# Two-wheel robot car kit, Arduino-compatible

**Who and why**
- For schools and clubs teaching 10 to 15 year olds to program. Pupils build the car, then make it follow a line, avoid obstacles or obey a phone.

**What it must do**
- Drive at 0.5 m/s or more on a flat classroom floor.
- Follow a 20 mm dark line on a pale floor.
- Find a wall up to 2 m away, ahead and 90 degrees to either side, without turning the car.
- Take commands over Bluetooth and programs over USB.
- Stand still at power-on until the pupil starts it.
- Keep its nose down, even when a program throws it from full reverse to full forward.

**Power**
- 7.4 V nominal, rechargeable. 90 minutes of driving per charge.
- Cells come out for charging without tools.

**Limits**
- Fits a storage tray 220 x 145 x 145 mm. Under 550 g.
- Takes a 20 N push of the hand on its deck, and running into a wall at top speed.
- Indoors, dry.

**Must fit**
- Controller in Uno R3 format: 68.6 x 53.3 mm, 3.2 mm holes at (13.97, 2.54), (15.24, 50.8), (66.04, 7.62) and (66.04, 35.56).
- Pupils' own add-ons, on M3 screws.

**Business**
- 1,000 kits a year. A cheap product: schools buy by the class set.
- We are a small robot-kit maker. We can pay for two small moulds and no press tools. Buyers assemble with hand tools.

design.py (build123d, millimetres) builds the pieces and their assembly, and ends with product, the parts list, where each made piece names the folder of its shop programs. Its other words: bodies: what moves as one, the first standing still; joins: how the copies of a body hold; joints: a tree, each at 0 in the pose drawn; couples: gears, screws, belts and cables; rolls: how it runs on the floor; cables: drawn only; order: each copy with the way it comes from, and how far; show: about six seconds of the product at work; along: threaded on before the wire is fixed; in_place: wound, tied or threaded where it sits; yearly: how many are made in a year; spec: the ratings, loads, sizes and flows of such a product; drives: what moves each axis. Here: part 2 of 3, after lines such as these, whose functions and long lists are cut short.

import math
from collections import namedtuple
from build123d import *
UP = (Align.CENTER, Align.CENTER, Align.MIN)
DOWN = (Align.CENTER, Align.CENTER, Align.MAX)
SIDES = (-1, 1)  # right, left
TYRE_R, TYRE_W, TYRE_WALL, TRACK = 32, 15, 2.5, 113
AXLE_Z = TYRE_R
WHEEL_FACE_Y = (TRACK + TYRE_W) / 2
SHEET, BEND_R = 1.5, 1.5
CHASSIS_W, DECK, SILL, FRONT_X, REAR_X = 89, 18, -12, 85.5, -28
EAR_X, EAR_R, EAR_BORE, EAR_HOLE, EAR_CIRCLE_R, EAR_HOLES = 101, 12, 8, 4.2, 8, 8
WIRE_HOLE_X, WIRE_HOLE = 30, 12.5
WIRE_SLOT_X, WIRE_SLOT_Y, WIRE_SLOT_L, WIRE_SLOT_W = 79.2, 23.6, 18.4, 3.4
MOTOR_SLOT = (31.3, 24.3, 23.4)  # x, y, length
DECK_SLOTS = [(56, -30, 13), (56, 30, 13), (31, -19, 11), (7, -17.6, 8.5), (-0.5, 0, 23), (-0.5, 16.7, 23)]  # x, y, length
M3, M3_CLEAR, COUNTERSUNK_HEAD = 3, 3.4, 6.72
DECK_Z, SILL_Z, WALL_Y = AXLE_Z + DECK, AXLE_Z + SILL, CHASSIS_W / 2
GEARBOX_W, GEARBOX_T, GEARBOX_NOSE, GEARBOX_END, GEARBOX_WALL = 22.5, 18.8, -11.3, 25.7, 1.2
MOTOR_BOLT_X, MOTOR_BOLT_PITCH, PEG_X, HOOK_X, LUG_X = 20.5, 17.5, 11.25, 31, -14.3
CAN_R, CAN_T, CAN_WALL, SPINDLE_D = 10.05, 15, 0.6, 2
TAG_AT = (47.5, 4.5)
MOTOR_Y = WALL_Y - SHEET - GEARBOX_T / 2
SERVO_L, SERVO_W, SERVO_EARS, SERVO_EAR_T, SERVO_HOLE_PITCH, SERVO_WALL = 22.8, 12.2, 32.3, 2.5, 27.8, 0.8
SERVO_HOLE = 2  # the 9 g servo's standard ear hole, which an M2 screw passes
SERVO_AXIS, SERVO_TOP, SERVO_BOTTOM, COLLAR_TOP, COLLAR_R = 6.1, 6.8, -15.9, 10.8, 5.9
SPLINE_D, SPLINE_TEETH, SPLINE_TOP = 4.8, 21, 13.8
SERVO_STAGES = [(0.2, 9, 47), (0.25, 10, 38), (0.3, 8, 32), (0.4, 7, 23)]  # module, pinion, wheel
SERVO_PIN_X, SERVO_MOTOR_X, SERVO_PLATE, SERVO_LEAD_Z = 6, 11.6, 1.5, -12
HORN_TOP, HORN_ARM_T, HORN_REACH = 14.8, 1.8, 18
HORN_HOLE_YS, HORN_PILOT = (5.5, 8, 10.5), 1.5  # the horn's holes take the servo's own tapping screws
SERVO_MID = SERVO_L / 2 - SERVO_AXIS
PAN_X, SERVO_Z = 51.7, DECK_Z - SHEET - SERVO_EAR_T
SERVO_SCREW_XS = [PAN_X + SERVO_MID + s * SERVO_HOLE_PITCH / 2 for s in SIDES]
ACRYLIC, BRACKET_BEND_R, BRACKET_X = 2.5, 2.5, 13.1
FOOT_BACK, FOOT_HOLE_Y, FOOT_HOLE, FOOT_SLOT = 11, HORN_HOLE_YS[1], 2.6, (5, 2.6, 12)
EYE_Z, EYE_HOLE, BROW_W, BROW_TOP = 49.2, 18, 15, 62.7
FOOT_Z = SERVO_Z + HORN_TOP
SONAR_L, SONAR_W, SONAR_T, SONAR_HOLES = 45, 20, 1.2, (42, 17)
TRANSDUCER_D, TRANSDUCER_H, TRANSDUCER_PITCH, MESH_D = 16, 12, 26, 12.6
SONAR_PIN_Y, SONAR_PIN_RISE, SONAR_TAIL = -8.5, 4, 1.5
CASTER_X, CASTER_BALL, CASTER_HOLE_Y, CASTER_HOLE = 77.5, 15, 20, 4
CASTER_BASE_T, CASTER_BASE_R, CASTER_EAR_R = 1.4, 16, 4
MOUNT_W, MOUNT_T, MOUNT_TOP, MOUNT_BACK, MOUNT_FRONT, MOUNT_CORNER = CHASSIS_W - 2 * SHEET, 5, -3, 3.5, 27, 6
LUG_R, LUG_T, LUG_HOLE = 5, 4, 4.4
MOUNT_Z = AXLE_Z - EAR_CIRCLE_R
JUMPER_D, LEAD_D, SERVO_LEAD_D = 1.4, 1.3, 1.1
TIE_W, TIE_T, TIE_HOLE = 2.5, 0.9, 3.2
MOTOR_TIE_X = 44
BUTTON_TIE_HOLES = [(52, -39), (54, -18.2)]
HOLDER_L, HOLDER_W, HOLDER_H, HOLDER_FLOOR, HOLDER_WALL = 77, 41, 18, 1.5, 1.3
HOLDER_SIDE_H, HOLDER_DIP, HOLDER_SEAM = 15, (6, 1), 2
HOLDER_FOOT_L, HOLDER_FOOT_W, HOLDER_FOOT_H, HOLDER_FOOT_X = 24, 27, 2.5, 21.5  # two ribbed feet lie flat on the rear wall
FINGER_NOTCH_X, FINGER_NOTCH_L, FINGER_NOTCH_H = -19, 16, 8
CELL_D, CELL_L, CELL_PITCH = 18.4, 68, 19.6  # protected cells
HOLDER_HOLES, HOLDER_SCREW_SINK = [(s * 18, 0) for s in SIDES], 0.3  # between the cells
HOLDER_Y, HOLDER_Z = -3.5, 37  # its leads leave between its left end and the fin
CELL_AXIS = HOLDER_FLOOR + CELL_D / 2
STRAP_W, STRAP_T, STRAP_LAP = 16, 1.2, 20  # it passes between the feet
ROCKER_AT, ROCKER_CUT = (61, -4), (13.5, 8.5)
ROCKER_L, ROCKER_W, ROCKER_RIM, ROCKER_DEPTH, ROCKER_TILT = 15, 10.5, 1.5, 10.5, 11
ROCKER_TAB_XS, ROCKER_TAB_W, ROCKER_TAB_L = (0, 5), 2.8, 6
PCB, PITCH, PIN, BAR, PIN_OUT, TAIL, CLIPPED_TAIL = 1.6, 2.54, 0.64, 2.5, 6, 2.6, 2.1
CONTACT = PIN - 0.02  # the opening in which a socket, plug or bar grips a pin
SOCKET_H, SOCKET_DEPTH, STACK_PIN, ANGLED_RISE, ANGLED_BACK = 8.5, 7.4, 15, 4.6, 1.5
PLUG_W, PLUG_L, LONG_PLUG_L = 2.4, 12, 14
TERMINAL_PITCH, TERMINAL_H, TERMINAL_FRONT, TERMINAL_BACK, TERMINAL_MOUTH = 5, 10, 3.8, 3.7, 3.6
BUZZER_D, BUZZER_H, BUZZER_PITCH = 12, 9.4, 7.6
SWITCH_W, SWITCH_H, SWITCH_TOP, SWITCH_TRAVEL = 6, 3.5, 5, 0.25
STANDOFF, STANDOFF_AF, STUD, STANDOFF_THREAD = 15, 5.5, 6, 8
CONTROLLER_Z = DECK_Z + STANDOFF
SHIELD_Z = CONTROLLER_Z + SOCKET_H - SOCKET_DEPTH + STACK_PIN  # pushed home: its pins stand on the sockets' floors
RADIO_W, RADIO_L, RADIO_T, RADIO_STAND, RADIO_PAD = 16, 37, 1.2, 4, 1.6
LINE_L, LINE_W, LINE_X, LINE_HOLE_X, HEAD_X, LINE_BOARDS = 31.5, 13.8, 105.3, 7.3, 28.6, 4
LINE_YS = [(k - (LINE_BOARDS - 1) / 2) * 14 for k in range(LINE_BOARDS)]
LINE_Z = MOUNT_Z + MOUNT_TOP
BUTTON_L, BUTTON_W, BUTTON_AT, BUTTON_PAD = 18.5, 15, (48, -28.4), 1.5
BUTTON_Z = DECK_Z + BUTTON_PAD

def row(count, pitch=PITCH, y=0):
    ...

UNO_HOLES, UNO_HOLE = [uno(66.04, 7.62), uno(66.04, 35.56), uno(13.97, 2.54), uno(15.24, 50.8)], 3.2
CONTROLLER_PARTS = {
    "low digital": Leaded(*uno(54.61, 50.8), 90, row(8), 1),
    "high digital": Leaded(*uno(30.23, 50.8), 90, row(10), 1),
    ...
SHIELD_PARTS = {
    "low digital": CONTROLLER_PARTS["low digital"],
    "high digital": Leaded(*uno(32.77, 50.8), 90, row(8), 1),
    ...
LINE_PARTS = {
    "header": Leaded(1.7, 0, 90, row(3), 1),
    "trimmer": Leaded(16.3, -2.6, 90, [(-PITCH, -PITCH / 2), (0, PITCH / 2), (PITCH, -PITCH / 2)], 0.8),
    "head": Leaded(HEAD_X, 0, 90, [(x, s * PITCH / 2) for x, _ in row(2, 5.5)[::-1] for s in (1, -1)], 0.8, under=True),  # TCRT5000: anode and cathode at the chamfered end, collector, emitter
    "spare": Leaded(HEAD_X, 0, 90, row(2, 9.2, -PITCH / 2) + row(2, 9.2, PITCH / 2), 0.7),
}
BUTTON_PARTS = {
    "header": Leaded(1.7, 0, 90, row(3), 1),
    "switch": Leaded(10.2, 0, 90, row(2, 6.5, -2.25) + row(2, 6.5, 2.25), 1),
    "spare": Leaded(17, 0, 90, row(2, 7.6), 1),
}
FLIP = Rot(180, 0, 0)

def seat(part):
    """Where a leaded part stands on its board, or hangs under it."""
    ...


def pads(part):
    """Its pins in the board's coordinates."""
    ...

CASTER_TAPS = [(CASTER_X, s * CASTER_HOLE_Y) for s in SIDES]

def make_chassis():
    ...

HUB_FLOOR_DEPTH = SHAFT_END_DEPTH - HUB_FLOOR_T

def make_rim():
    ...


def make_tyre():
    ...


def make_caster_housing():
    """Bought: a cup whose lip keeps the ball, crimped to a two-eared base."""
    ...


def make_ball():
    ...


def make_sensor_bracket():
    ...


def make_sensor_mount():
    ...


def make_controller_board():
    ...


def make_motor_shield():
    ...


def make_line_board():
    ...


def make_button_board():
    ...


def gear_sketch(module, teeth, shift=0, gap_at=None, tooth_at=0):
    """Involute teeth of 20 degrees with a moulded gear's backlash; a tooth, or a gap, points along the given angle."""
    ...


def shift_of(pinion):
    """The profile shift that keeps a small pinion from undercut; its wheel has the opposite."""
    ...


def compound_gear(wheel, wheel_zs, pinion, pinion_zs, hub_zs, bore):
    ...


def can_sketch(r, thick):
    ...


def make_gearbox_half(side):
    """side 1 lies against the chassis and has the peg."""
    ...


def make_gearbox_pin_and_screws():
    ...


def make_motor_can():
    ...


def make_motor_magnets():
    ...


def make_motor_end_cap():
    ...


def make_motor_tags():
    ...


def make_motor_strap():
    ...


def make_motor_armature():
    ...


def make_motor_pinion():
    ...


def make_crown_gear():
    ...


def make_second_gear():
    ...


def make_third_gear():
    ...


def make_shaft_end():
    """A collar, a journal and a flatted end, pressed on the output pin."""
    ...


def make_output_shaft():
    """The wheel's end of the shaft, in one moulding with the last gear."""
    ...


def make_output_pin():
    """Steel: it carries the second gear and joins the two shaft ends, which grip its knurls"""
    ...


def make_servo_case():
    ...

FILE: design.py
def make_servo_motor():
    body = can_sketch(5, 8)
    with BuildPart() as motor:
        extrude(Location((SERVO_MOTOR_X, 0, SERVO_PLATE), (0, 0, 90)) * body, 12.5, dir=(0, 0, -1))
        with Locations((SERVO_MOTOR_X, 0, SERVO_PLATE)):
            Hole(0.43, 10)
        with Locations((SERVO_PIN_X, 0, SERVO_PLATE)):  # the idlers' pin
            Cylinder(0.5, COLLAR_TOP - SERVO_PLATE - 0.5, align=UP)
    return motor.part


def make_servo_feedback():
    """Potentiometer, its three legs and the control board."""
    with BuildPart() as feedback:
        with Locations((0, 0, SERVO_PLATE)):
            Box(9.6, 9.6, 4.5, align=DOWN)
            Hole(0.73, 4)
        with Locations(*[(4, y, SERVO_PLATE - 4.5) for y, _ in row(3)]):
            Box(0.3, 0.8, 8, align=DOWN)
        with Locations((SERVO_MID, 0, SERVO_PLATE - 12.5)):
            Box(SERVO_L - 3, SERVO_W - 2.4, 0.8, align=DOWN)
    return feedback.part


def servo_teeth(stage, wheel, toward):
    module, pinion, teeth = SERVO_STAGES[stage]
    return gear_sketch(module, teeth, -shift_of(pinion), gap_at=toward) if wheel else gear_sketch(module, pinion, shift_of(pinion), tooth_at=toward)


def make_servo_rotor():
    teeth = servo_teeth(0, False, 180)
    with BuildPart() as rotor:
        with Locations((0, 0, SERVO_PLATE - 9.9)):
            Cylinder(0.4, 11.5, align=UP)
        extrude(Pos(0, 0, 2.4) * teeth, 1.5, dir=(0, 0, 1))
    return rotor.part


def make_servo_first_gear():
    return compound_gear(servo_teeth(0, True, 0), (2.4, 3.3), servo_teeth(1, False, 180), (3.3, 4.6), (2.4, 4.6), 1.06)


def make_servo_second_gear():
    return compound_gear(servo_teeth(1, True, 0), (3.5, 4.5), servo_teeth(2, False, 0), (4.5, 6.8), (3.5, 4.5), 1.46)


def make_servo_third_gear():
    return compound_gear(servo_teeth(2, True, 180), (4.7, 5.8), servo_teeth(3, False, 180), (5.8, 9.65), (4.7, 9.65), 1.06)


def spline_sketch():
    with BuildSketch() as spline:
        Circle(SPLINE_D / 2)
        with PolarLocations(SPLINE_D / 2, SPLINE_TEETH):
            Rectangle(0.35, 0.35, rotation=45, mode=Mode.SUBTRACT)
    return spline.sketch


def make_servo_output():
    teeth, spline = servo_teeth(3, True, 0), spline_sketch()
    with BuildPart() as output:
        with Locations((0, 0, SERVO_PLATE - 3.9)):  # turns the potentiometer
            Cylinder(0.7, 10, align=UP)
        extrude(Pos(0, 0, 6.9) * teeth, 2.75, dir=(0, 0, 1))
        with Locations((0, 0, COLLAR_TOP + 0.5)):
            Cylinder(SPLINE_D / 2, 2, align=DOWN)
        extrude(Pos(0, 0, SPLINE_TOP) * spline, SPLINE_TOP - COLLAR_TOP, dir=(0, 0, -1))
        with Locations((0, 0, SPLINE_TOP)):
            Hole(1, 5)
    return output.part


def make_servo_horn():
    spline, hub = spline_sketch(), COLLAR_TOP + 0.5
    with BuildPart() as horn:
        with Locations((0, 0, hub)):
            Cylinder(3.6, HORN_TOP - hub, align=UP)
        with BuildSketch(Plane.XY.offset(HORN_TOP)):
            Polygon((-3, 0), (-2, 2 - HORN_REACH), (2, 2 - HORN_REACH), (3, 0), (2, HORN_REACH - 2), (-2, HORN_REACH - 2), align=None)
            with GridLocations(1, 2 * HORN_REACH - 4, 1, 2):
                Circle(2)
            with Locations(*[(0, s * y) for s in SIDES for y in HORN_HOLE_YS]):
                Circle(HORN_PILOT / 2, mode=Mode.SUBTRACT)
        extrude(amount=-HORN_ARM_T)
        extrude(Pos(0, 0, hub) * spline, SPLINE_TOP - hub, dir=(0, 0, 1), mode=Mode.SUBTRACT)
        Hole(1.1)
    return horn.part


# ---------------------------------------------------------------- bought: connectors and parts that stand on the boards


def pin_of(pitch):
    return PIN if pitch == PITCH else 0.5


def make_header_bar(pins, pitch=PITCH):
    grip = pin_of(pitch) - (PIN - CONTACT)
    with BuildPart() as bar:
        with BuildSketch():
            with Locations(*pins):
                RectangleRounded(pitch, pitch - 0.1 * (len({y for _, y in pins}) == 1), 0.35)
                Rectangle(grip, grip, mode=Mode.SUBTRACT)
        extrude(amount=BAR if pitch == PITCH else pitch)
    return bar.part


def make_header_pins(pins, pitch=PITCH):
    top = BAR + PIN_OUT if pitch == PITCH else 3 * pitch
    with BuildPart() as header:
        with Locations(*[(x, y, top) for x, y in pins]):
            Box(pin_of(pitch), pin_of(pitch), top + TAIL, align=DOWN)
    return header.part


def make_angled_pins(count, rise=ANGLED_RISE, reach=ANGLED_BACK + PIN_OUT, tail=CLIPPED_TAIL):
    """Pins that rise through the bar and turn toward +y."""
    with BuildPart() as header:
        with BuildPart(mode=Mode.PRIVATE) as pin:
            with BuildSketch(Plane.YZ) as section:
                Polygon((-PIN / 2, -tail), (PIN / 2, -tail), (PIN / 2, rise - PIN / 2), (reach, rise - PIN / 2), (reach, rise + PIN / 2), (-PIN / 2, rise + PIN / 2), align=None)
                fillet(section.vertices().group_by(Axis.X)[0].sort_by(Axis.Y)[-1], 1)
                fillet(section.vertices().sort_by_distance((PIN / 2, rise - PIN / 2))[0], 1 - PIN)
            extrude(amount=PIN / 2, both=True)
        with Locations(*row(count)):
            add(pin.part)
    return header.part


def make_socket(count, tails=True):
    with BuildPart() as socket:
        Box(count * PITCH, BAR, SOCKET_H, align=UP)
        with Locations(*[(x, y, SOCKET_H) for x, y in row(count)]):
            Box(CONTACT, CONTACT, SOCKET_DEPTH if tails else SOCKET_H, align=DOWN, mode=Mode.SUBTRACT)
            Box(1.5, 1.5, 0.6, align=DOWN, mode=Mode.SUBTRACT)
        if tails:
            with Locations(*row(count)):
                Box(0.6, 0.3, TAIL, align=DOWN)
    return socket.part


def make_stacking_pins(count):
    with BuildPart() as pins:
        with Locations(*[(x, y, BAR) for x, y in row(count)]):
            Box(PIN, PIN, BAR + STACK_PIN, align=DOWN)
    return pins.part


def make_plug(ways=1, length=PLUG_L):
    """A crimp housing for 0.64 square pins; its mouth lies on z = 0 and the wires leave at +z."""
    with BuildPart() as plug:
        Box((ways - 1) * PITCH + PLUG_W, PLUG_W, length, align=UP)
        with Locations(*row(ways)):
            Box(CONTACT, CONTACT, PIN_OUT, align=UP, mode=Mode.SUBTRACT)
            with Locations((0, 0, length)):
                Box(1.7, 1.7, length - PIN_OUT, align=DOWN, mode=Mode.SUBTRACT)
            with Locations((0, PLUG_W / 2, 5)):  # window of the latch, and the slits that free its tongue
                Box(1.4, 1, 2, mode=Mode.SUBTRACT)
                with GridLocations(1.2, 1, 2, 1):
                    Box(0.2, 1, 4.5, align=UP, mode=Mode.SUBTRACT)
    return plug.part


def make_terminal_housing(poles):
    with BuildPart() as housing:
        with BuildSketch(Plane.YZ):
            Polygon((-TERMINAL_FRONT, 0), (TERMINAL_BACK, 0), (TERMINAL_BACK, 7), (TERMINAL_BACK - 1.2, TERMINAL_H), (1 - TERMINAL_FRONT, TERMINAL_H), (-TERMINAL_FRONT, 7), align=None)
        extrude(amount=poles * TERMINAL_PITCH / 2, both=True)
        with Locations(*row(poles, TERMINAL_PITCH)):
            with Locations((0, -1.3, 1.2)):  # room for the clamp, open to the wire
                Box(3.8, 7.4, 5, align=UP, mode=Mode.SUBTRACT)
            with Locations((0, 0, 6)):
                Cylinder(1.8, TERMINAL_H, align=UP, mode=Mode.SUBTRACT)
            Cylinder(0.5, 4, mode=Mode.SUBTRACT)
            with Locations((0, TERMINAL_BACK, 7.5)):
                Box(0.7, 1.2, 2.5, mode=Mode.SUBTRACT)
        with Locations(*[(x, y, TERMINAL_H) for x, y in row(poles - 1, TERMINAL_PITCH)]):  # grooves between the poles
            Box(0.4, 2 * TERMINAL_FRONT, 0.4, align=DOWN, mode=Mode.SUBTRACT)
    return housing.part


def make_terminal_clamps(poles):
    with BuildPart() as clamps:
        with Locations(*row(poles, TERMINAL_PITCH)):
            with Locations((0, 0, 1.2)):
                Box(3.8, 4.8, 5, align=UP)
                Cylinder(0.5, 1.2 + TAIL + 0.8, align=DOWN)
            with Locations((0, 0, TERMINAL_MOUTH)):
                Box(2.6, 6, 2.8, mode=Mode.SUBTRACT)
            with Locations((0, 0, 6.2)):  # screw head
                Cylinder(1.7, 1.8, align=UP)
            with Locations((0, 0, 8)):
                Box(4, 0.6, 1.4, mode=Mode.SUBTRACT)
    return clamps.part


def make_buzzer():
    with BuildPart() as buzzer:
        Cylinder(BUZZER_D / 2, BUZZER_H, align=UP)
        with Locations((0, 0, BUZZER_H)):
            Hole(1, 2)
        with Locations(*row(2, BUZZER_PITCH)):
            Cylinder(0.3, TAIL, align=DOWN)
    return buzzer.part


def make_buzzer_seal():
    with BuildPart() as seal:
        with BuildSketch(Plane.XY.offset(BUZZER_H)):
            Circle(BUZZER_D / 2)
            with Locations((2.2, -4.8)):  # its pull tab
                Circle(2.8)
        extrude(amount=0.2)
    return seal.part


def make_trimmer():
    with BuildPart() as trimmer:
        with BuildSketch():
            RectangleRounded(7, 6.6, 0.3)
            with GridLocations(7, 2.4, 2, 2):
                Rectangle(0.5, 0.7, mode=Mode.SUBTRACT)
        extrude(amount=4.9)
        with Locations((0, 0, 4.9)):
            Hole(1.6, 1.5)
            with PolarLocations(2.4, 11, 120, 327):  # the ticks of its scale
                Box(0.8, 0.25, 0.4, mode=Mode.SUBTRACT)
        with Locations(*LINE_PARTS["trimmer"].pins):
            Cylinder(0.25, TAIL, align=DOWN)
    return trimmer.part


def make_trimmer_rotor():
    with BuildPart() as rotor:
        with Locations((0, 0, 4.8)):
            Cylinder(1.6, 1.4, align=DOWN)
            with PolarLocations(0, 2, angular_range=180):
                Box(2.7, 0.6, 1.6, mode=Mode.SUBTRACT)
    return rotor.part


def make_optical_head():
    """TCRT5000: emitter and phototransistor in one housing."""
    with BuildPart() as head:
        with BuildSketch(Plane.XY.offset(2)) as outline:
            Rectangle(10.2, 5.6)
            chamfer(outline.vertices().group_by(Axis.X)[-1], 1)
        extrude(amount=4)
        Box(8, 4, 2, align=UP)
        with Locations(*[(x, y, 5.6) for x, y in row(2, 4.6)]):
            Sphere(1.5)
        with Locations((0, 0, 6)):
            Box(0.8, 5.6, 1.1, align=UP)
        with Locations(*LINE_PARTS["head"].pins):
            Box(0.45, 0.45, PCB + 0.8, align=DOWN)
    return head.part


def make_switch_body():
    with BuildPart() as body:
        Box(SWITCH_W, SWITCH_W, SWITCH_H - 0.3, align=UP)
        with Locations((0, 0, SWITCH_H)):
            Hole(1.8, 1.5 + SWITCH_TRAVEL)
        with Locations(*[(x, y, SWITCH_H - 0.3) for x in (-2.2, 2.2) for y in (-2.2, 2.2)]):
            Cylinder(0.5, 0.7, align=UP)
        with Locations(*[(x, y, 1.5) for x, y in BUTTON_PARTS["switch"].pins]):
            Box(0.6, 0.6, 1.5 + CLIPPED_TAIL, align=DOWN)
    return body.part


def make_switch_cover():
    with BuildPart() as cover:
        with BuildSketch(Plane.XY.offset(SWITCH_H)):
            Rectangle(SWITCH_W, SWITCH_W)
            Circle(1.8, mode=Mode.SUBTRACT)
            with GridLocations(4.4, 4.4, 2, 2):
                Circle(0.5, mode=Mode.SUBTRACT)
        extrude(amount=-0.3)
    return cover.part


def make_switch_button():
    with BuildPart() as button:
        with Locations((0, 0, SWITCH_TOP)):
            Cylinder(1.75, SWITCH_TOP - SWITCH_H + 1.5, align=DOWN)
        fillet(button.edges().sort_by(Axis.Z)[-1], 0.3)
    return button.part


# ---------------------------------------------------------------- bought: radio, ultrasonic module, battery


def make_radio_board():
    """The ZS-040 carrier with its radio; the origin is the middle of the pin row on the parts side, and the board runs toward -y."""
    with BuildPart() as board:
        with Locations((0, RADIO_PAD - RADIO_L / 2, 0)):
            Box(RADIO_W, RADIO_L, RADIO_T, align=DOWN)
        with Locations((0, RADIO_PAD - RADIO_L + 14, 0)):
            Box(13, 27, 0.8, align=UP)
        with Locations((0, -16, 0.8), (0, -24, 0.8)):
            Box(7, 6.5, 1, align=UP)
        with Locations(*row(6)):
            Box(PIN, PIN, 2 * RADIO_T, mode=Mode.SUBTRACT)
    return board.part


def make_radio_sleeve():
    """Shrunk over the board and its parts."""
    side = [(RADIO_W / 2, -RADIO_T), (RADIO_W / 2, 0), (6.5, 0.8), (3.5, 1.8)]
    with BuildPart() as sleeve:
        with BuildSketch(Plane.XZ.offset(1.6)):
            held = Polygon(*side, *[(-x, z) for x, z in side[::-1]], align=None)
            offset(amount=0.25)
            add(held, mode=Mode.SUBTRACT)
        extrude(amount=RADIO_L - RADIO_PAD - 4.6)
    return sleeve.part


def make_sonar_board():
    with BuildPart() as board:
        with BuildSketch():
            Rectangle(SONAR_L, SONAR_W)
            with GridLocations(*SONAR_HOLES, 2, 2):
                Circle(0.9, mode=Mode.SUBTRACT)
            with Locations(*row(4, y=SONAR_PIN_Y)):
                Rectangle(PIN, PIN, mode=Mode.SUBTRACT)
        extrude(amount=-SONAR_T)
        with Locations(*[(x, 1.5, -SONAR_T) for x, _ in row(3, 13)]):  # its three chips
            Box(4, 9, 1.5, align=DOWN)
    return board.part


def make_sonar_cans():
    with BuildPart() as cans:
        with GridLocations(TRANSDUCER_PITCH, 1, 2, 1):
            Cylinder(TRANSDUCER_D / 2, TRANSDUCER_H, align=UP)
        fillet(cans.edges().group_by(Axis.Z)[-1], 0.9)
        with Locations(*[(x, y, TRANSDUCER_H) for x, y in row(2, TRANSDUCER_PITCH)]):
            Hole(MESH_D / 2, 1)
        with BuildSketch():  # crystal
            with Locations((0, 7.5)):
                SlotOverall(10.2, 3.8)
        extrude(amount=3.6)
    return cans.part


def make_sonar_mesh():
    with BuildPart() as mesh:
        with Locations(*[(x, y, TRANSDUCER_H - 1) for x, y in row(2, TRANSDUCER_PITCH)]):
            Cylinder(MESH_D / 2, 0.7, align=UP)
            with Locations((0, 0, 0.7)):
                with GridLocations(1.2, 1, 11, 1):
                    Box(0.5, TRANSDUCER_D, 0.4, mode=Mode.SUBTRACT)
                with GridLocations(1, 1.2, 1, 11):
                    Box(TRANSDUCER_D, 0.5, 0.4, mode=Mode.SUBTRACT)
    return mesh.part


def make_holder_tray():
    lip = CELL_PITCH / 2 + CELL_D / 2 - 0.4
    with BuildPart() as tray:
        with BuildSketch():
            RectangleRounded(HOLDER_L, HOLDER_W, 2.5)
        extrude(amount=HOLDER_H)
        fillet(tray.faces().sort_by(Axis.Z)[0].edges(), 1)
        with BuildSketch(Plane.YZ):  # a bay for each cell, with a lip that snaps over it
            for s in SIDES:
                Polygon(*[(s * y, z) for y, z in [(0.5, HOLDER_FLOOR), (HOLDER_W / 2 - HOLDER_WALL, HOLDER_FLOOR), (HOLDER_W / 2 - HOLDER_WALL, CELL_AXIS + 1.8), (lip, CELL_AXIS + 2.9),
                                                  (lip + 0.7, HOLDER_SIDE_H), (lip + 0.7, HOLDER_H), (0, HOLDER_H), (0, CELL_AXIS + 2), (0.5, CELL_AXIS + 2)]][::s], align=None)
        extrude(amount=HOLDER_L / 2 - 1.5, both=True, mode=Mode.SUBTRACT)
        with BuildSketch(Plane.XZ.offset(-HOLDER_W / 2)):  # the long walls are lower than the ends, dip beside them, and have a notch for the fingers
            end, (dip_l, dip) = HOLDER_L / 2 - 2, HOLDER_DIP
            edge = [(end - dip_l - dip, HOLDER_SIDE_H), (end - dip_l, HOLDER_SIDE_H - dip), (end - 2, HOLDER_SIDE_H - dip), (end, HOLDER_H)]
            Polygon(*edge, *[(-x, z) for x, z in edge[::-1]], align=None)
            with Locations((FINGER_NOTCH_X, FINGER_NOTCH_H)):
                RectangleRounded(FINGER_NOTCH_L, HOLDER_H, 4, align=(Align.CENTER, Align.MIN))
        extrude(amount=HOLDER_W, mode=Mode.SUBTRACT)
        for s in SIDES:
            with BuildSketch(Plane.XZ.offset(s * HOLDER_W / 2)):  # the mould's seam round each long wall
                with Locations((0, HOLDER_SEAM)):
                    Rectangle(HOLDER_L - 3 * HOLDER_SEAM, HOLDER_H, align=(Align.CENTER, Align.MIN))
                with Locations((0, HOLDER_SEAM + 0.25)):
                    Rectangle(HOLDER_L - 3 * HOLDER_SEAM - 0.5, HOLDER_H, align=(Align.CENTER, Align.MIN), mode=Mode.SUBTRACT)
            extrude(amount=0.15, both=True, mode=Mode.SUBTRACT)
        with BuildSketch():  # each foot is a rim, a boss and a rib
            with GridLocations(2 * HOLDER_FOOT_X, 1, 2, 1):
                RectangleRounded(HOLDER_FOOT_L, HOLDER_FOOT_W, 2.5)
                RectangleRounded(HOLDER_FOOT_L - 2 * HOLDER_WALL, HOLDER_FOOT_W - 2 * HOLDER_WALL, 1.2, mode=Mode.SUBTRACT)
            with Locations(*HOLDER_HOLES):
                Circle(5)
                Rectangle(HOLDER_WALL, HOLDER_FOOT_W)
        extrude(amount=-HOLDER_FOOT_H)
        with Locations(*[(x, y, HOLDER_FLOOR) for x, y in HOLDER_HOLES]):
            Box(8, 2, HOLDER_H, align=UP, mode=Mode.SUBTRACT)
            CounterSinkHole(M3_CLEAR / 2, COUNTERSUNK_HEAD / 2 + HOLDER_SCREW_SINK, counter_sink_angle=90)
        with Locations(*[Location((s * HOLDER_L / 2, y, CELL_AXIS), (0, s * 90, 0)) for s in SIDES for y, _ in row(2, CELL_PITCH)]):
            CounterBoreHole(1.2, 4, 0.6, 1.6)
        with Locations((HOLDER_L / 2, 0, CELL_AXIS)):  # groove for the link
            Box(1.2, CELL_PITCH, 1.6, mode=Mode.SUBTRACT)
    return tray.part


def make_holder_contacts():
    inner = HOLDER_L / 2 - 1.5
    fitted = 2 * inner - 1 - CELL_L
    with BuildPart() as contacts:
        for way in SIDES:  # the end at which the cell has its plus
            for end in SIDES:
                with Locations(Location((end * inner, way * CELL_PITCH / 2, CELL_AXIS), (0, -90 * end, 0))):
                    if end == way:
                        Cylinder(3.5, 1, align=UP)
                    else:
                        Cone(5.4, 3.2, fitted, align=UP)
                        with Locations((0, 0, 0.5)):
                            Cone(4.6, 2.5, fitted - 0.5, align=UP, mode=Mode.SUBTRACT)
                    Cylinder(1.2, 0.9, align=DOWN)
                    with Locations((0, 0, -0.9)):
                        Cylinder(2, 0.5, align=DOWN)
        with Locations((inner + 1.1, 0, CELL_AXIS)):  # the link that puts the cells in series
            Box(0.4, CELL_PITCH, 1.4)
    return contacts.part


def make_cell():
    with BuildPart() as cell:
        Cylinder(CELL_D / 2, CELL_L - 1.2, align=UP)
        chamfer(cell.edges().filter_by(GeomType.CIRCLE), 0.4)
        Cylinder(3.3, CELL_L, align=UP)
    return cell.part


def make_cell_strap():
    """Hook and loop, drawn tight round holder and cells; its ends lap behind the cells"""
    centre, corner = Vector(CELL_PITCH / 2, CELL_AXIS), Vector(HOLDER_W / 2, HOLDER_SIDE_H)
    reach, top = corner - centre, CELL_AXIS + CELL_D / 2
    touch = math.atan2(reach.Y, reach.X) + math.acos(CELL_D / 2 / reach.length)  # where it meets the cell
    side = [(corner.X, 0), (corner.X, corner.Y), (centre.X + CELL_D / 2 * math.cos(touch), centre.Y + CELL_D / 2 * math.sin(touch)), (centre.X, top)]
    with BuildSketch() as held:
        Polygon(*side, *[(-y, z) for y, z in side[::-1]], align=None)
        with Locations(*row(2, CELL_PITCH, CELL_AXIS)):
            Circle(CELL_D / 2)
    with BuildPart() as strap:
        with BuildSketch(Plane.YZ):
            add(held.sketch)
            offset(amount=STRAP_T)
            with Locations((0, top + STRAP_T)):
                RectangleRounded(STRAP_LAP, 2 * STRAP_T, STRAP_T / 2)
            add(held.sketch, mode=Mode.SUBTRACT)
        extrude(amount=STRAP_W / 2, both=True)
    return strap.part


def make_rocker_housing():
    length, width = ROCKER_CUT
    with BuildPart() as housing:
        with BuildSketch():
            RectangleRounded(ROCKER_L, ROCKER_W, 1)
        extrude(amount=ROCKER_RIM)
        chamfer(housing.faces().sort_by(Axis.Z)[-1].edges(), 0.5)
        Box(length - 0.3, width - 0.3, ROCKER_DEPTH, align=DOWN)
        with BuildSketch(Plane.XZ):  # the wedges that snap in behind the wall
            end = length / 2 - 0.2
            Polygon((end, -0.8), (end + 0.75, -2.4), (end, -0.65 * ROCKER_DEPTH), align=None)
            mirror(about=Plane.YZ)
        extrude(amount=0.22 * width, both=True)
        with Locations((0, 0, ROCKER_RIM)):
            Box(length - 2.3, width - 1.7, 5.5, align=DOWN, mode=Mode.SUBTRACT)
        with Locations(Location((0, 0, ROCKER_RIM / 2), (90, 0, 0))):
            Cylinder(0.65, width - 0.8, mode=Mode.SUBTRACT)
        with Locations(*[(x, 0, -ROCKER_DEPTH) for x in ROCKER_TAB_XS]):
            Box(0.8, ROCKER_TAB_W, ROCKER_TAB_L, align=DOWN)
            with Locations(Location((0, 0, -0.6 * ROCKER_TAB_L), (0, 90, 0))):
                Cylinder(0.4, 2, mode=Mode.SUBTRACT)
    return housing.part


def make_rocker():
    """About its pivot, level."""
    length, width = ROCKER_CUT
    r, hollow = length / 2 - 1.3, ROCKER_RIM / 2 + 0.3
    tip = hollow + r * math.tan(math.radians(ROCKER_TILT))
    with BuildPart() as rocker:
        with BuildSketch(Plane.XZ):
            Circle(r)
            Polygon((0, hollow), (-r, tip), (-r, -2), (r, -2), (r, tip), align=None, mode=Mode.INTERSECT)
        extrude(amount=width / 2 - 1, both=True)
        Cylinder(0.6, width - 0.9, rotation=(90, 0, 0))
    return rocker.part


# ---------------------------------------------------------------- bought: fasteners

PAN_HEADS = {1.6: (3.2, 1.3), 2: (4, 1.6), 2.2: (4.2, 1.8), 3: (5.6, 2.4), 4: (7, 2.6)}  # ISO 7045, and JIS B 1111 for M4: diameter, height
NUTS = {1.6: (3.2, 1.3), 3: (5.5, 2.4), 4: (7, 3.2)}  # ISO 4032: across flats, height
SQUARE_NUT_W, SQUARE_NUT_H = 4, 1.2  # DIN 562 M2


def make_pan_screw(d, length):
    head, high = PAN_HEADS[d]
    with BuildPart() as screw:
        Cylinder(head / 2, high, align=UP)
        fillet(screw.edges().sort_by(Axis.Z)[-1], high / 2)
        Cylinder(d / 2, length, align=DOWN)
        chamfer(screw.edges().sort_by(Axis.Z)[0], d / 8)
        with Locations((0, 0, high)):
            with PolarLocations(0, 2, angular_range=180):
                Box(0.55 * head, 0.12 * head, 1.2 * high, mode=Mode.SUBTRACT)
    return screw.part


def make_nut(d):
    flats, high = NUTS[d]
    with BuildPart() as nut:
        Cylinder(0.58 * flats, high, align=UP)
        chamfer(nut.edges().filter_by(GeomType.CIRCLE), 0.07 * flats)
        with BuildSketch():
            RegularPolygon(flats / 2, 6, major_radius=False)
            Circle(d / 2, mode=Mode.SUBTRACT)
        extrude(amount=high, mode=Mode.INTERSECT)
    return nut.part


def make_lock_nut():
    """ISO 10511 M3, with its nylon ring."""
    hexagon = make_nut(M3)
    with BuildPart() as nut:
        add(hexagon)
        with Locations((0, 0, NUTS[M3][1])):
            Cone(2.6, 2.2, 1.6, align=UP)
        Hole(M3 / 2)
    return nut.part


def make_servo_nut():
    """Square, so that the servo's case keeps it from turning"""
    with BuildPart() as nut:
        Box(SQUARE_NUT_W, SQUARE_NUT_W, SQUARE_NUT_H, align=UP)
        Hole(SERVO_HOLE / 2)
    return nut.part


WASHER_T, SERVO_SCREW_L, KEY_SCREW_L = 0.3, 8, 6


def make_collar_screw(length, point):
    """A 2 mm pan head screw with a collar: M2 for the servo's ears, or a pointed tapping screw, as packed with the servo, for its horn."""
    with BuildPart() as screw:
        Cylinder(1.75, 1.7, align=UP)
        fillet(screw.edges().sort_by(Axis.Z)[-1], 0.8)
        Cylinder(2.5, 0.4, align=UP)
        Cylinder(1, length, align=DOWN)
        chamfer(screw.edges().sort_by(Axis.Z)[0], point)
        with Locations((0, 0, 1.7)):
            with PolarLocations(0, 2, angular_range=180):
                Box(2.1, 0.45, 2, mode=Mode.SUBTRACT)
    return screw.part


def make_countersunk_screw(length):
    """ISO 10642 M3."""
    with BuildPart() as screw:
        Cone(M3 / 2, COUNTERSUNK_HEAD / 2, (COUNTERSUNK_HEAD - M3) / 2, align=DOWN)
        Cylinder(M3 / 2, length, align=DOWN)
        chamfer(screw.edges().sort_by(Axis.Z)[0], 0.3)
        with BuildSketch():
            RegularPolygon(1, 6, major_radius=False)
        extrude(amount=-1.1, mode=Mode.SUBTRACT)
    return screw.part


def make_washer(bore, outside):
    with BuildPart() as washer:
        Cylinder(outside / 2, WASHER_T, align=UP)
        Hole(bore / 2)
    return washer.part


def make_standoff():
    with BuildPart() as standoff:
        with BuildSketch():
            RegularPolygon(STANDOFF_AF / 2, 6, major_radius=False)
        extrude(amount=STANDOFF)
        Cylinder(M3 / 2, STUD, align=DOWN)
        with Locations((0, 0, STANDOFF)):
            Hole(M3 / 2, STANDOFF_THREAD)
    return standoff.part


def make_cable_tie(span, below, above, bend):
    """Drawn shut through two holes span apart along x, round what lies between z = below and z = above; the head hangs underneath."""
    with BuildPart() as tie:
        with BuildSketch(Plane.XZ) as loop:
            with Locations((0, (below + above) / 2)):
                Rectangle(span + TIE_T, above - below + 2 * TIE_T)
            fillet(loop.vertices().group_by(Axis.Y)[-1], bend + TIE_T)
            fillet(loop.vertices().group_by(Axis.Y)[0], 0.3 + TIE_T)
            with BuildSketch(mode=Mode.SUBTRACT) as room:
                with Locations((0, (below + above) / 2)):
                    Rectangle(span - TIE_T, above - below)
                fillet(room.vertices().group_by(Axis.Y)[-1], bend)
                fillet(room.vertices().group_by(Axis.Y)[0], 0.3)
        extrude(amount=TIE_W / 2, both=True)
        with Locations((0, 0, below)):
            Box(4.6, 4.4, 3.4, align=DOWN)
    return tie.part


def make_motor_tie():
    """Round a motor's can, over both leads, so that a pull doesn't reach the tags"""
    flat, top = CAN_T / 2, CAN_T / 2 + 1.8
    corner, can = math.sqrt(CAN_R**2 - flat**2), can_sketch(CAN_R, CAN_T)
    side = [(corner, -flat), (TAG_AT[1] + 0.5, -flat - LEAD_D - 0.1), (3, -top)]
    with BuildSketch() as held:
        add(can)
        Polygon(*[(-y, z) for y, z in side], *side[::-1], align=None)
    with BuildPart() as tie:
        with BuildSketch(Plane.YZ.offset(MOTOR_TIE_X)):
            add(held.sketch)
            offset(amount=TIE_T)
            add(held.sketch, mode=Mode.SUBTRACT)
        extrude(amount=TIE_W / 2, both=True)
        with Locations((MOTOR_TIE_X, 0, -top)):
            Box(4.4, 4.6, 3.4, align=DOWN)
    return tie.part


def make_foam_pad():
    with BuildPart() as pad:
        Box(3, BUTTON_W - 1, BUTTON_PAD, align=UP)
    return pad.part

# ---------------------------------------------------------------- places

ON_CONTROLLER, ON_SHIELD, ON_BUTTON = Pos(0, 0, CONTROLLER_Z), Pos(0, 0, SHIELD_Z), Pos(*BUTTON_AT, BUTTON_Z)
ON_LINE = [Pos(LINE_X, y, LINE_Z) for y in LINE_YS]
ON_MOTOR = [Location((0, s * MOTOR_Y, AXLE_Z), (-90 * s, 0, 0)) for s in SIDES]
ON_WHEEL = [Location((0, s * WHEEL_FACE_Y, AXLE_Z), (-90 * s, 0, 0)) for s in SIDES]
ON_SERVO, ON_FOOT = Pos(PAN_X, 0, SERVO_Z), Pos(PAN_X, 0, FOOT_Z)
ON_SONAR = Location(Plane((PAN_X + BRACKET_X - ACRYLIC, 0, FOOT_Z + EYE_Z), x_dir=(0, 1, 0), z_dir=(1, 0, 0)))
ON_SONAR_PINS = ON_SONAR * Location((0, SONAR_PIN_Y, -SONAR_T), (180, 0, 0))
ON_HOLDER = Location(Plane((REAR_X - HOLDER_FOOT_H, HOLDER_Y, HOLDER_Z), x_dir=(0, -1, 0), z_dir=(-1, 0, 0)))
ON_ROCKER = Location((ROCKER_AT[0], WALL_Y, AXLE_Z + ROCKER_AT[1]), (-90, 0, 0))
ON_PIVOT = ON_ROCKER * Pos(0, 0, ROCKER_RIM / 2)
ON_RADIO = ON_SHIELD * seat(SHIELD_PARTS["radio"]) * Location((0, -RADIO_STAND, SOCKET_H + 0.5), (-90, 0, 0))
ON_EAR = [Location((EAR_X, s * WALL_Y, MOUNT_Z), (-90 * s, 0, 0)) for s in SIDES]
MOTOR_BOLTS = [on * Pos(MOTOR_BOLT_X, s * MOTOR_BOLT_PITCH / 2, 0) for on in ON_MOTOR for s in SIDES]
SONAR_BOLTS = [ON_SONAR * Pos(s * SONAR_HOLES[0] / 2, s * SONAR_HOLES[1] / 2, 0) for s in SIDES]


def controller(name):
    return ON_CONTROLLER * seat(CONTROLLER_PARTS[name])


def shield(name):
    return ON_SHIELD * seat(SHIELD_PARTS[name])


def angled_plug(header, x=0, rise=ANGLED_RISE):
    """The place of a plug on an angled header."""
    return header * Location((x, ANGLED_BACK, rise), (-90, 0, 180))


PORT_ROWS = ("signal row", "5 V row", "ground row")
LINE_PLUGS = [angled_plug(on * seat(LINE_PARTS["header"]), x) for on in ON_LINE for x, _ in row(3)]
PORT_PLUGS = [shield(name) * Pos(x, 0, BAR) for x, _ in row(6)[2:] for name in PORT_ROWS]  # A3 to A0
SONAR_PLUGS = [angled_plug(ON_SONAR_PINS, x, SONAR_PIN_RISE) for x, _ in row(4)]
PING_PLUGS = [shield("sonar") * Pos(x, 0, BAR) for x, _ in row(4)]
BUTTON_PLUGS = [angled_plug(ON_BUTTON * seat(BUTTON_PARTS["header"])), shield("button") * Pos(0, 0, BAR)]
SERVO_PLUG = shield("servo") * Pos(0, 0, BAR)
TIE_FROM, TIE_TO = (Vector(*p) for p in BUTTON_TIE_HOLES)

if __name__ == "__main__":
    rim, tyre, line_board = make_rim(), make_tyre(), make_line_board()
    outer_half, inner_half, gearbox_steel = make_gearbox_half(1), make_gearbox_half(-1), make_gearbox_pin_and_screws()
    can, magnets, end_cap, tags, strap = make_motor_can(), make_motor_magnets(), make_motor_end_cap(), make_motor_tags(), make_motor_strap()
    armature, pinion, crown, second, third, shaft = make_motor_armature(), make_motor_pinion(), make_crown_gear(), make_second_gear(), make_third_gear(), make_output_shaft()
    output_pin, shaft_end = make_output_pin(), make_shaft_end()
    bar3, bar4, bar6, pins3, pins6 = make_header_bar(row(3)), make_header_bar(row(4)), make_header_bar(row(6)), make_header_pins(row(3)), make_header_pins(row(6))
    angled3, plug, long_plug = make_angled_pins(3), make_plug(), make_plug(3, LONG_PLUG_L)
    socket4, socket8, stack6, stack8 = make_socket(4), make_socket(8), make_socket(6, tails=False), make_socket(8, tails=False)
    long6, long8 = make_stacking_pins(6), make_stacking_pins(8)
    trimmer, trimmer_rotor, optical_head, cell = make_trimmer(), make_trimmer_rotor(), make_optical_head(), make_cell()
    standoff, foam, servo_screw, sunk_m3x6 = make_standoff(), make_foam_pad(), make_collar_screw(SERVO_SCREW_L, 0.25), make_countersunk_screw(6)
    m3x5, m3x8, m3x25 = (make_pan_screw(M3, length) for length in (5, 8, 25))
    m4x12, m2x8, m16x8, tapping = (make_pan_screw(*size) for size in ((4, 12), (2, 8), (1.6, 8), (2.2, 6.5)))
    nut16, nut4, lock_nut, servo_nut, motor_tie = make_nut(1.6), make_nut(4), make_lock_nut(), make_servo_nut(), make_motor_tie()
    washer16, washer2 = make_washer(1.7, 4), make_washer(2.2, 5)
    line_tie = make_cable_tie(LINE_YS[1] - LINE_YS[0], -MOUNT_T, PCB + 1.2, 1.6)
    button_tie = make_cable_tie((TIE_TO - TIE_FROM).length, -SHEET, BUTTON_PAD + PCB, 1.2)
    line_headers = [on * seat(LINE_PARTS["header"]) for on in ON_LINE] + [ON_BUTTON * seat(BUTTON_PARTS["header"])]
    switch = ON_BUTTON * seat(BUTTON_PARTS["switch"])

    assembly = Compound(children=[
        Pos(0, 0, AXLE_Z) * make_chassis(),  # Chassis-1
        *[on * rim for on in ON_WHEEL],  # Rim
        *[on * Pos(0, 0, -TYRE_W / 2) * tyre for on in ON_WHEEL],  # Tyre
        *[on * Pos(0, 0, -HUB_FLOOR_DEPTH) * tapping for on in ON_WHEEL],  # Wheel screw
        *[on * outer_half for on in ON_MOTOR],  # Gearbox outer half
        *[on * inner_half for on in ON_MOTOR],  # Gearbox inner half
        *[on * gearbox_steel for on in ON_MOTOR],  # Gearbox pin and screws
        *[on * can for on in ON_MOTOR],  # Motor can
        *[on * magnets for on in ON_MOTOR],  # Motor magnets
        *[on * end_cap for on in ON_MOTOR],  # Motor end cap
        *[on * tags for on in ON_MOTOR],  # Motor tags
        *[on * strap for on in ON_MOTOR],  # Motor strap
        *[on * armature for on in ON_MOTOR],  # Motor armature
        *[on * pinion for on in ON_MOTOR],  # Motor pinion
        *[on * Pos(PEG_X, 0, 0) * crown for on in ON_MOTOR],  # Crown gear
        *[on * second for on in ON_MOTOR],  # Second gear
        *[on * Pos(PEG_X, 0, 0) * third for on in ON_MOTOR],  # Third gear
        *[on * shaft for on in ON_MOTOR],  # Output shaft
        *[on * output_pin for on in ON_MOTOR],  # Output pin
        *[on * FLIP * shaft_end for on in ON_MOTOR],  # Inner shaft end
        *[at * Pos(0, 0, GEARBOX_T / 2 + SHEET) * m3x25 for at in MOTOR_BOLTS],  # Motor screw
        *[at * Pos(0, 0, -GEARBOX_T / 2) * FLIP * lock_nut for at in MOTOR_BOLTS],  # Motor nut
        *[on * motor_tie for on in ON_MOTOR],  # Motor tie
        Pos(CASTER_X, 0, SILL_Z) * make_caster_housing(),  # Caster housing-1
        Pos(CASTER_X, 0, CASTER_BALL / 2) * make_ball(),  # Caster ball-1
        *[Pos(x, y, SILL_Z - CASTER_BASE_T) * FLIP * m3x5 for x, y in CASTER_TAPS],  # Caster screw
        ON_SERVO * make_servo_case(),  # Servo case-1
        ON_SERVO * make_servo_motor(),  # Servo motor-1
        ON_SERVO * make_servo_feedback(),  # Servo potentiometer and board-1
        ON_SERVO * Pos(SERVO_MOTOR_X, 0, 0) * make_servo_rotor(),  # Servo rotor-1
        ON_SERVO * Pos(SERVO_PIN_X, 0, 0) * make_servo_first_gear(),  # Servo first gear-1
        ON_SERVO * make_servo_second_gear(),  # Servo second gear-1
        ON_SERVO * Pos(SERVO_PIN_X, 0, 0) * make_servo_third_gear(),  # Servo third gear-1
        ON_SERVO * make_servo_output(),  # Servo output-1
        ON_SERVO * make_servo_horn(),  # Servo horn-1
        *[Pos(x, 0, DECK_Z) * servo_screw for x in SERVO_SCREW_XS],  # Servo screw
        *[Pos(x, 0, SERVO_Z) * FLIP * servo_nut for x in SERVO_SCREW_XS],  # Servo nut
        ON_FOOT * make_sensor_bracket(),  # Sensor bracket-1
        ON_FOOT * Pos(0, 0, ACRYLIC) * washer2,  # M2 washer-1
        ON_FOOT * Pos(0, 0, ACRYLIC + WASHER_T) * m2x8,  # Horn screw-1
        ON_FOOT * Pos(0, FOOT_HOLE_Y, ACRYLIC) * make_collar_screw(KEY_SCREW_L, 0.6),  # Key screw-1
        ON_SONAR * make_sonar_board(),  # Ultrasonic board-1
        ON_SONAR * make_sonar_cans(),  # Ultrasonic transducers-1
        ON_SONAR * make_sonar_mesh(),  # Ultrasonic mesh-1
        ON_SONAR_PINS * bar4,  # Ultrasonic header bar-1
        ON_SONAR_PINS * make_angled_pins(4, SONAR_PIN_RISE, tail=SONAR_T + SONAR_TAIL),  # Ultrasonic pins-1
        *[at * Pos(0, 0, ACRYLIC) * washer16 for at in SONAR_BOLTS],  # Sensor washer
        *[at * Pos(0, 0, ACRYLIC + WASHER_T) * m16x8 for at in SONAR_BOLTS],  # Sensor screw
        *[at * Pos(0, 0, -SONAR_T) * FLIP * nut16 for at in SONAR_BOLTS],  # Sensor nut
        Pos(EAR_X, 0, MOUNT_Z) * make_sensor_mount(),  # Sensor mount-1
        *[on * m4x12 for on in ON_EAR],  # Mount screw
        *[on * Pos(0, 0, -SHEET - LUG_T) * FLIP * nut4 for on in ON_EAR],  # Mount nut
        *[on * line_board for on in ON_LINE],  # Line board
        *[on * seat(LINE_PARTS["trimmer"]) * trimmer for on in ON_LINE],  # Trimmer
        *[on * seat(LINE_PARTS["trimmer"]) * trimmer_rotor for on in ON_LINE],  # Trimmer rotor
        *[on * seat(LINE_PARTS["head"]) * optical_head for on in ON_LINE],  # Optical head
        *[at * bar3 for at in line_headers],  # Angled header bar
        *[at * angled3 for at in line_headers],  # Angled header pins
        *[Location((LINE_X + LINE_HOLE_X, (a + b) / 2, LINE_Z), (0, 0, 90)) * line_tie for a, b in (LINE_YS[:2], LINE_YS[2:])],  # Sensor tie
        ON_BUTTON * make_button_board(),  # Button board-1
        *[Pos(BUTTON_AT[0] + x, BUTTON_AT[1], DECK_Z) * foam for x in (5, 16.5)],  # Foam pad
        switch * make_switch_body(),  # Switch body-1
        switch * make_switch_cover(),  # Switch cover-1
        switch * make_switch_button(),  # Switch button-1
        Location(Plane((TIE_FROM + TIE_TO) / 2 + Vector(0, 0, DECK_Z), x_dir=TIE_TO - TIE_FROM)) * button_tie,  # Button tie-1
        *[Pos(x, y, DECK_Z) * standoff for x, y in UNO_HOLES],  # Standoff
        ON_CONTROLLER * make_controller_board(),  # Controller board-1
        *[ON_CONTROLLER * Pos(x, y, PCB) * m3x8 for x, y in UNO_HOLES[:3]],  # Board screw
        *[controller(name) * socket8 for name in ("low digital", "power")],  # Socket 8 way
        controller("high digital") * make_socket(10),  # Socket 10 way-1
        controller("analogue") * make_socket(6),  # Socket 6 way-1
        controller("programming") * make_header_bar(CONTROLLER_PARTS["programming"].pins),  # Programming header bar-1
        controller("programming") * make_header_pins(CONTROLLER_PARTS["programming"].pins),  # Programming header pins-1
        ON_SHIELD * make_motor_shield(),  # Motor shield-1
        *[shield(name) * stack8 for name in ("low digital", "high digital")],  # Stacking socket 8 way
        *[shield(name) * long8 for name in ("low digital", "high digital")],  # Stacking pins 8 way
        *[shield(name) * stack6 for name in ("analogue", "power")],  # Stacking socket 6 way
        *[shield(name) * long6 for name in ("analogue", "power")],  # Stacking pins 6 way
        shield("signal row") * bar6,  # White header bar-1
        shield("signal row") * pins6,  # White header pins-1
        shield("5 V row") * bar6,  # Red header bar-1
        shield("5 V row") * pins6,  # Red header pins-1
        shield("ground row") * bar6,  # Black header bar-1
        shield("ground row") * pins6,  # Black header pins-1
        *[shield(name) * bar3 for name in ("button", "servo")],  # Header bar 3 way
        *[shield(name) * pins3 for name in ("button", "servo")],  # Header pins 3 way
        shield("sonar") * bar4,  # Header bar 4 way-1
        shield("sonar") * make_header_pins(row(4)),  # Header pins 4 way-1
        shield("spare") * make_header_bar(row(5)),  # Header bar 5 way-1
        shield("spare") * make_header_pins(row(5)),  # Header pins 5 way-1
        shield("second radio") * make_header_bar(SHIELD_PARTS["second radio"].pins, 2),  # Fine header bar-1
        shield("second radio") * make_header_pins(SHIELD_PARTS["second radio"].pins, 2),  # Fine header pins-1
        *[shield(name) * socket4 for name in ("radio", "motor socket")],  # Socket 4 way
        shield("motors") * make_terminal_housing(4),  # Motor terminal-1
        shield("motors") * make_terminal_clamps(4),  # Motor terminal clamps-1
        shield("battery") * make_terminal_housing(2),  # Battery terminal-1
        shield("battery") * make_terminal_clamps(2),  # Battery terminal clamps-1
        shield("buzzer") * make_buzzer(),  # Buzzer-1
        shield("buzzer") * make_buzzer_seal(),  # Buzzer seal-1
        ON_RADIO * make_radio_board(),  # Radio board-1
        ON_RADIO * make_radio_sleeve(),  # Radio sleeve-1
        ON_RADIO * bar6,  # Radio header bar-1
        ON_RADIO * make_angled_pins(6, RADIO_STAND, PIN_OUT + 0.5, RADIO_T + 0.8),  # Radio pins-1
        *[at * plug for at in LINE_PLUGS + PORT_PLUGS + SONAR_PLUGS + PING_PLUGS],  # Jumper plug
        *[at * long_plug for at in BUTTON_PLUGS + [SERVO_PLUG]],  # Three-way plug
        ON_HOLDER * make_holder_tray(),  # Battery holder-1
        ON_HOLDER * make_holder_contacts(),  # Battery contacts-1
        *[ON_HOLDER * Pos(x, y, HOLDER_FLOOR - HOLDER_SCREW_SINK) * sunk_m3x6 for x, y in HOLDER_HOLES],  # Holder screw
        *[ON_HOLDER * Location((s * (HOLDER_L / 2 - 2.5 - CELL_L), s * CELL_PITCH / 2, CELL_AXIS), (0, 90 * s, 0)) * cell for s in SIDES],  # Cell
        ON_HOLDER * make_cell_strap(),  # Cell strap-1
        ON_ROCKER * make_rocker_housing(),  # Main switch housing-1
        ON_PIVOT * Rot(0, -ROCKER_TILT, 0) * make_rocker(),  # Main switch rocker-1
    ])


# ---------------------------------------------------------------- wiring

FORWARD, BACK, RISING, FALLING = (1, 0, 0), (-1, 0, 0), (0, 0, 1), (0, 0, -1)


def wire(d, colour, *through, on_head=0):
    """through: (point, direction) all along; the first on_head of them turn with the head."""
    return {"d": d, "finish": f"{colour} plastic", "through": [["head" if k < on_head else "frame", [round(v, 2) for v in at], list(way)] for k, (at, way) in enumerate(through)]}


def leaving(plug, way, length=PLUG_L, x=0):
    """A wire from the tip of its pin to the back of its plug."""
    return [(tuple((plug * Pos(x, 0, z)).position), way) for z in (PIN_OUT, length)]


def entering(plug, length=PLUG_L, x=0):
    """The same, down into an upright plug."""
    return leaving(plug, FALLING, length, x)[::-1]


def past_holder(y, lower=0):
    """Through the gap between the holder and the controller's rear edge."""
    return (-27.6 - lower / 2, y, 63.2 - 0.85 * lower), (-1, 0, 0.7)


def line_wire(sensor, core):
    """Up the front wall, down a slot, back under the deck, up the centre hole, under the controller and over its rear edge."""
    side, layer = SIDES[sensor > 1], (1, 2, 0)[core]  # the row that it ends on: 5 V, ground, signal
    sensor_plug, port_plug = LINE_PLUGS[3 * sensor + core], PORT_PLUGS[3 * sensor + layer]
    start, end = sensor_plug.position.Y, port_plug.position.Y
    slot, lane, hole = (-29.5, -22, 17.5, 26.5)[sensor] + 1.45 * (core - 1), side * (12.5, 10.5)[sensor in (1, 2)], 1.6 * (sensor - 1.5)
    out, (crest_x, crest_z) = 1.5 * layer, ((-24, 113.5), (-23, 113), (-23, 113.5), (-21, 116))[sensor]
    return wire(JUMPER_D, ("yellow", "#14a079", "#3a62c8")[core], *leaving(sensor_plug, BACK), ((88.4, (2 * start + slot) / 3, 35), (0, round((slot - start) / 25, 2), 1)), ((89.6, slot, 49.5), RISING),
                ((84.6, slot, 54.5), BACK), ((WIRE_SLOT_X, slot, 49.3), FALLING), ((73, slot - side, 42.5 - out), (-1, -0.3 * side, 0)), ((52, lane, 42.5 - out), BACK),
                ((WIRE_HOLE_X + 2.2 * (1 - layer), hole, DECK_Z - 0.7), (-1, 0, 1)), ((14, hole - 1, 57.5 - out), (-1, -0.3, 0)), ((-17, end, 58 - out), (-1, -0.2, 0.2)),
                past_holder(end, out), ((-33.5 - out, end, 77), (-0.15, 0, 1)), ((-34 - out, end, 96), RISING), ((crest_x, end, crest_z + out), FORWARD), *entering(port_plug))


def sonar_wire(k):
    """Ground, echo, trigger and 5 V: from the head under the controller, with slack for the whole pan, and over the shield's rear edge."""
    y = 1.45 * (1.5 - k)
    return wire(JUMPER_D, ("#7a5548", "#c8323c", "orange", "yellow")[k], *leaving(SONAR_PLUGS[3 - k], FALLING), ((45, y - 1, 69.5), (-1, 0, -0.7)), ((24, y - 4, 60.8), (-1, -0.2, -0.05)),
                ((1, -6, 61 + y), BACK), ((-19, -6 - y, 60.8), BACK), past_holder(-6 - y), ((-31.5, -6 - y, 73), RISING), ((-26, -6 - y, 93), (0.7, 0, 1)), ((2, PING_PLUGS[k].position.Y, 103.5), FORWARD), *entering(PING_PLUGS[k]), on_head=2)


def button_wire(k):
    """Ground, 5 V and signal."""
    y = 1.45 * (k - 1)
    return wire(JUMPER_D, ("#7a5548", "#c8323c", "orange")[k], *leaving(BUTTON_PLUGS[0], BACK, LONG_PLUG_L, (1 - k) * PITCH), ((18, y - 23, 59.6), (-1, 0.6, 0)), ((-17, y - 12.5, 60), BACK),
                past_holder(y - 12.5), ((-36, y - 12.5, 75), (-0.4, 0, 1)), ((-39.5, y - 12.5, 96), RISING), ((-22, y - 12.5, 113), FORWARD), ((-7.5, y - 15, 108.5 - y), (0.5, -1, -0.6)),
                *entering(BUTTON_PLUGS[1], LONG_PLUG_L, (k - 1) * PITCH))


def servo_wire(k):
    """Signal, 5 V and ground."""
    y, pin = 1.15 * (k - 1), (k - 1) * PITCH
    return wire(SERVO_LEAD_D, ("orange", "#c8323c", "#7a5548")[k], ((PAN_X - SERVO_AXIS + 0.5, y, SERVO_Z + SERVO_LEAD_Z), BACK), ((WIRE_HOLE_X + 1.3 * (k - 1) - 0.5, 4.8, DECK_Z - 0.7), RISING),
                ((18, 5.5 + y, 59.5), (-1, 0.2, 0)), ((-17, 11 + y, 60), BACK), past_holder(11.5 + y), ((-31.5, 12 + y, 73), RISING), ((-22, 13 + y, 89), (1, 0, 0.6)), ((8, SHIELD_PARTS["servo"].y + pin, 107), FORWARD),
                *entering(SERVO_PLUG, LONG_PLUG_L, pin))


def motor_wire(k):
    """From a tag under the motor's tie, through the deck's cross slot, under the controller and up its left side."""
    side, x, y = SIDES[k > 1], pads(SHIELD_PARTS["motors"])[3 - k][0], 1.5 * k
    tag, tied = (tuple((ON_MOTOR[k > 1] * Pos(along, SIDES[k % 2] * TAG_AT[1], -(CAN_T + LEAD_D) / 2)).position) for along in (TAG_AT[0], MOTOR_TIE_X - TIE_W / 2))
    under = [((37.5, -20, tag[2]), (-0.3, 1, 0)), ((34.5 + 1.4 * y, 0, 28 + y), (0, 1, 0))] if side < 0 else [((37.5, 21.5, tag[2] + 1), (-1, -0.8, 0.5))]
    high = SHIELD_Z + PCB + TERMINAL_MOUTH
    return wire(LEAD_D, ("black", "white")[k % 2], (tag, BACK), (tied, BACK), *under, ((MOTOR_SLOT[0], 14.5 + y, DECK_Z - 0.7), RISING), ((24, 9 + y, 55 + y / 2), (-1, -0.3, 0)), ((x + 3, 20, 56 + y / 2), (-0.5, 1, 0)),
                ((x * 0.8, 34, 58), (0, 1, 0.2)), ((x * 0.8, 40, 74), RISING), ((x, 33.5, high), (0, -1, 0)), ((x, SHIELD_PARTS["motors"].y + 1, high), (0, -1, 0)))


def battery_wires():
    """Red from the lower rivet over the left motor to the main switch, and back up through a slot of the deck; black from the upper rivet over the deck. Both rise at the controller's front edge."""
    plus, minus = (tuple((ON_HOLDER * Pos(-HOLDER_L / 2 - 0.6, s * CELL_PITCH / 2, CELL_AXIS)).position) for s in SIDES)
    tab_in, tab_out = (tuple((ON_ROCKER * Pos(x, 0, -ROCKER_DEPTH - ROCKER_TAB_L)).position) for x in ROCKER_TAB_XS)
    high, over_motor, red = SHIELD_Z + PCB + TERMINAL_MOUTH, DECK_Z - 4.2, "#b4232d"

    def to_terminal(k):
        x, y = pads(SHIELD_PARTS["battery"])[1 - k]
        return [((14, 3 + 3 * k, 62.3), (1, -0.2, 0)), ((30.1 - 1.5 * k, 10, 65), (0.1, 1, 0.45)), ((30.5, y - 1, 78), (0, 0.3, 1)), ((25.5, y, high), BACK), ((x + 1, y, high), BACK)]

    return [wire(JUMPER_D, red, (plus, (1, 0.6, 0.2)), ((-29, 38, 35), (1, 0, 0.9)), ((-12, 37, over_motor), FORWARD), ((46, 37, over_motor), FORWARD),
                 ((57, 24, 41), (0.4, -1, -0.8)), ((tab_in[0], 20.5, 33), FALLING), (tab_in, (0, 1, 0))),
            wire(JUMPER_D, red, (tab_out, (0, -1, 0)), ((tab_out[0], 19, 34), RISING), ((58, 23, over_motor - 0.5), (-1, 0.6, 0.2)), ((44, 29, over_motor), BACK), ((0, 29, over_motor), BACK),
                 ((-7.5, 22, over_motor - 1), (0, -1, 0)), ((-4, DECK_SLOTS[-1][1], DECK_Z - 0.7), (0.5, 0, 1)), ((2, 10, 59), (1, -1, 0.7)), *to_terminal(0)),
            wire(JUMPER_D, "black", (minus, (1, 0.6, 0.2)), ((-32, 38, 51.5), (1, 0, 0.4)), ((-20, 33, 55), (1, -0.7, 0.2)), ((-8, 23, 60), (1, -0.8, 0.3)), *to_terminal(1))]


# ---------------------------------------------------------------- product


def copies(name, *numbers):
    return [f"{name}-{n}" for n in numbers or (1,)]


def each(n, *names):
    return [f"{name}-{n}" for name in names]


def unit(name, *parts):
    """The pieces of one bought unit: (piece, material, finish, grams)."""
    return {piece: {"bought": name, "material": material, "finish": finish, "grams": grams} for piece, material, finish, grams in parts}


def header(name, bar, pins, count, colour="black"):
    return unit(name, (bar, "pbt", f"{colour} plastic", round(0.025 * count, 2)), (pins, "brass", "tin", round(0.035 * count, 2)))


def thread(male, d, pitch, start, end):
    return {"male": male, "d": d, "pitch": pitch, "from": [0, 0, start], "to": [0, 0, end]}


def nylon(name, grams):
    return {"bought": name, "material": "pa66", "finish": "white plastic", "grams": grams}


def put(names, way=RISING, travel=25, **more):
    return {"put": names, "from": list(way), "travel": travel, **more}


def hinge(name, at, axis, **more):
    return {"name": name, "type": "hinge", "on": "frame", "moves": name, "at": list(at), "axis": list(axis), **more}


ANODISE = "#10b4dc anodised aluminium"
GEAR_MOTOR = unit("TT gear motor with gearbox 1:48, 3-6 V, 200 rpm, shaft on both sides",
                  ("Gearbox outer half", "abs", "yellow plastic", 3.3), ("Gearbox inner half", "abs", "yellow plastic", 3.3), ("Gearbox pin and screws", "steel", "zinc steel", 1.2),
                  ("Motor can", "steel", "zinc steel", 6.2), ("Motor magnets", "ferrite", "dark grey", 4.6), ("Motor end cap", "pa66", "black plastic", 0.9), ("Motor tags", "brass", "brass", 0.03),
                  ("Motor strap", "pvc", "clear", 0.4), ("Motor armature", "copper", "copper", 6.5), ("Motor pinion", "pom", "white plastic", 0.1), ("Crown gear", "pom", "white plastic", 0.6),
                  ("Second gear", "pom", "white plastic", 1), ("Third gear", "pom", "white plastic", 0.5), ("Output shaft", "pom", "white plastic", 1.2),
                  ("Output pin", "steel", "steel", 0.8), ("Inner shaft end", "pom", "white plastic", 0.3))
SERVO = unit("hobby servo micro 9 g with plastic gearbox, 4.8 V, 0.13 N m",
             ("Servo case", "pc", "#22309a plastic", 2.5), ("Servo motor", "steel", "zinc steel", 4.2), ("Servo potentiometer and board", "fr4", "green plastic", 1.2), ("Servo rotor", "steel", "brass", 0.08),
             ("Servo first gear", "pom", "white plastic", 0.1), ("Servo second gear", "pom", "white plastic", 0.1), ("Servo third gear", "pom", "white plastic", 0.1),
             ("Servo output", "pom", "white plastic", 0.4), ("Servo horn", "pom", "white plastic", 0.4))
SERVO["Servo output"]["threads"] = [thread(False, 2, 0.4, SPLINE_TOP, SPLINE_TOP - 5)]
SONAR = unit("ultrasonic module HC-SR04, 5 V, 15 mA, 40 kHz", ("Ultrasonic board", "fr4", "#1c4a96 paint", 3), ("Ultrasonic transducers", "aluminium", "aluminium", 5),
             ("Ultrasonic mesh", "steel", "black paint", 0.2), ("Ultrasonic header bar", "pbt", "black plastic", 0.1), ("Ultrasonic pins", "brass", "tin", 0.2))
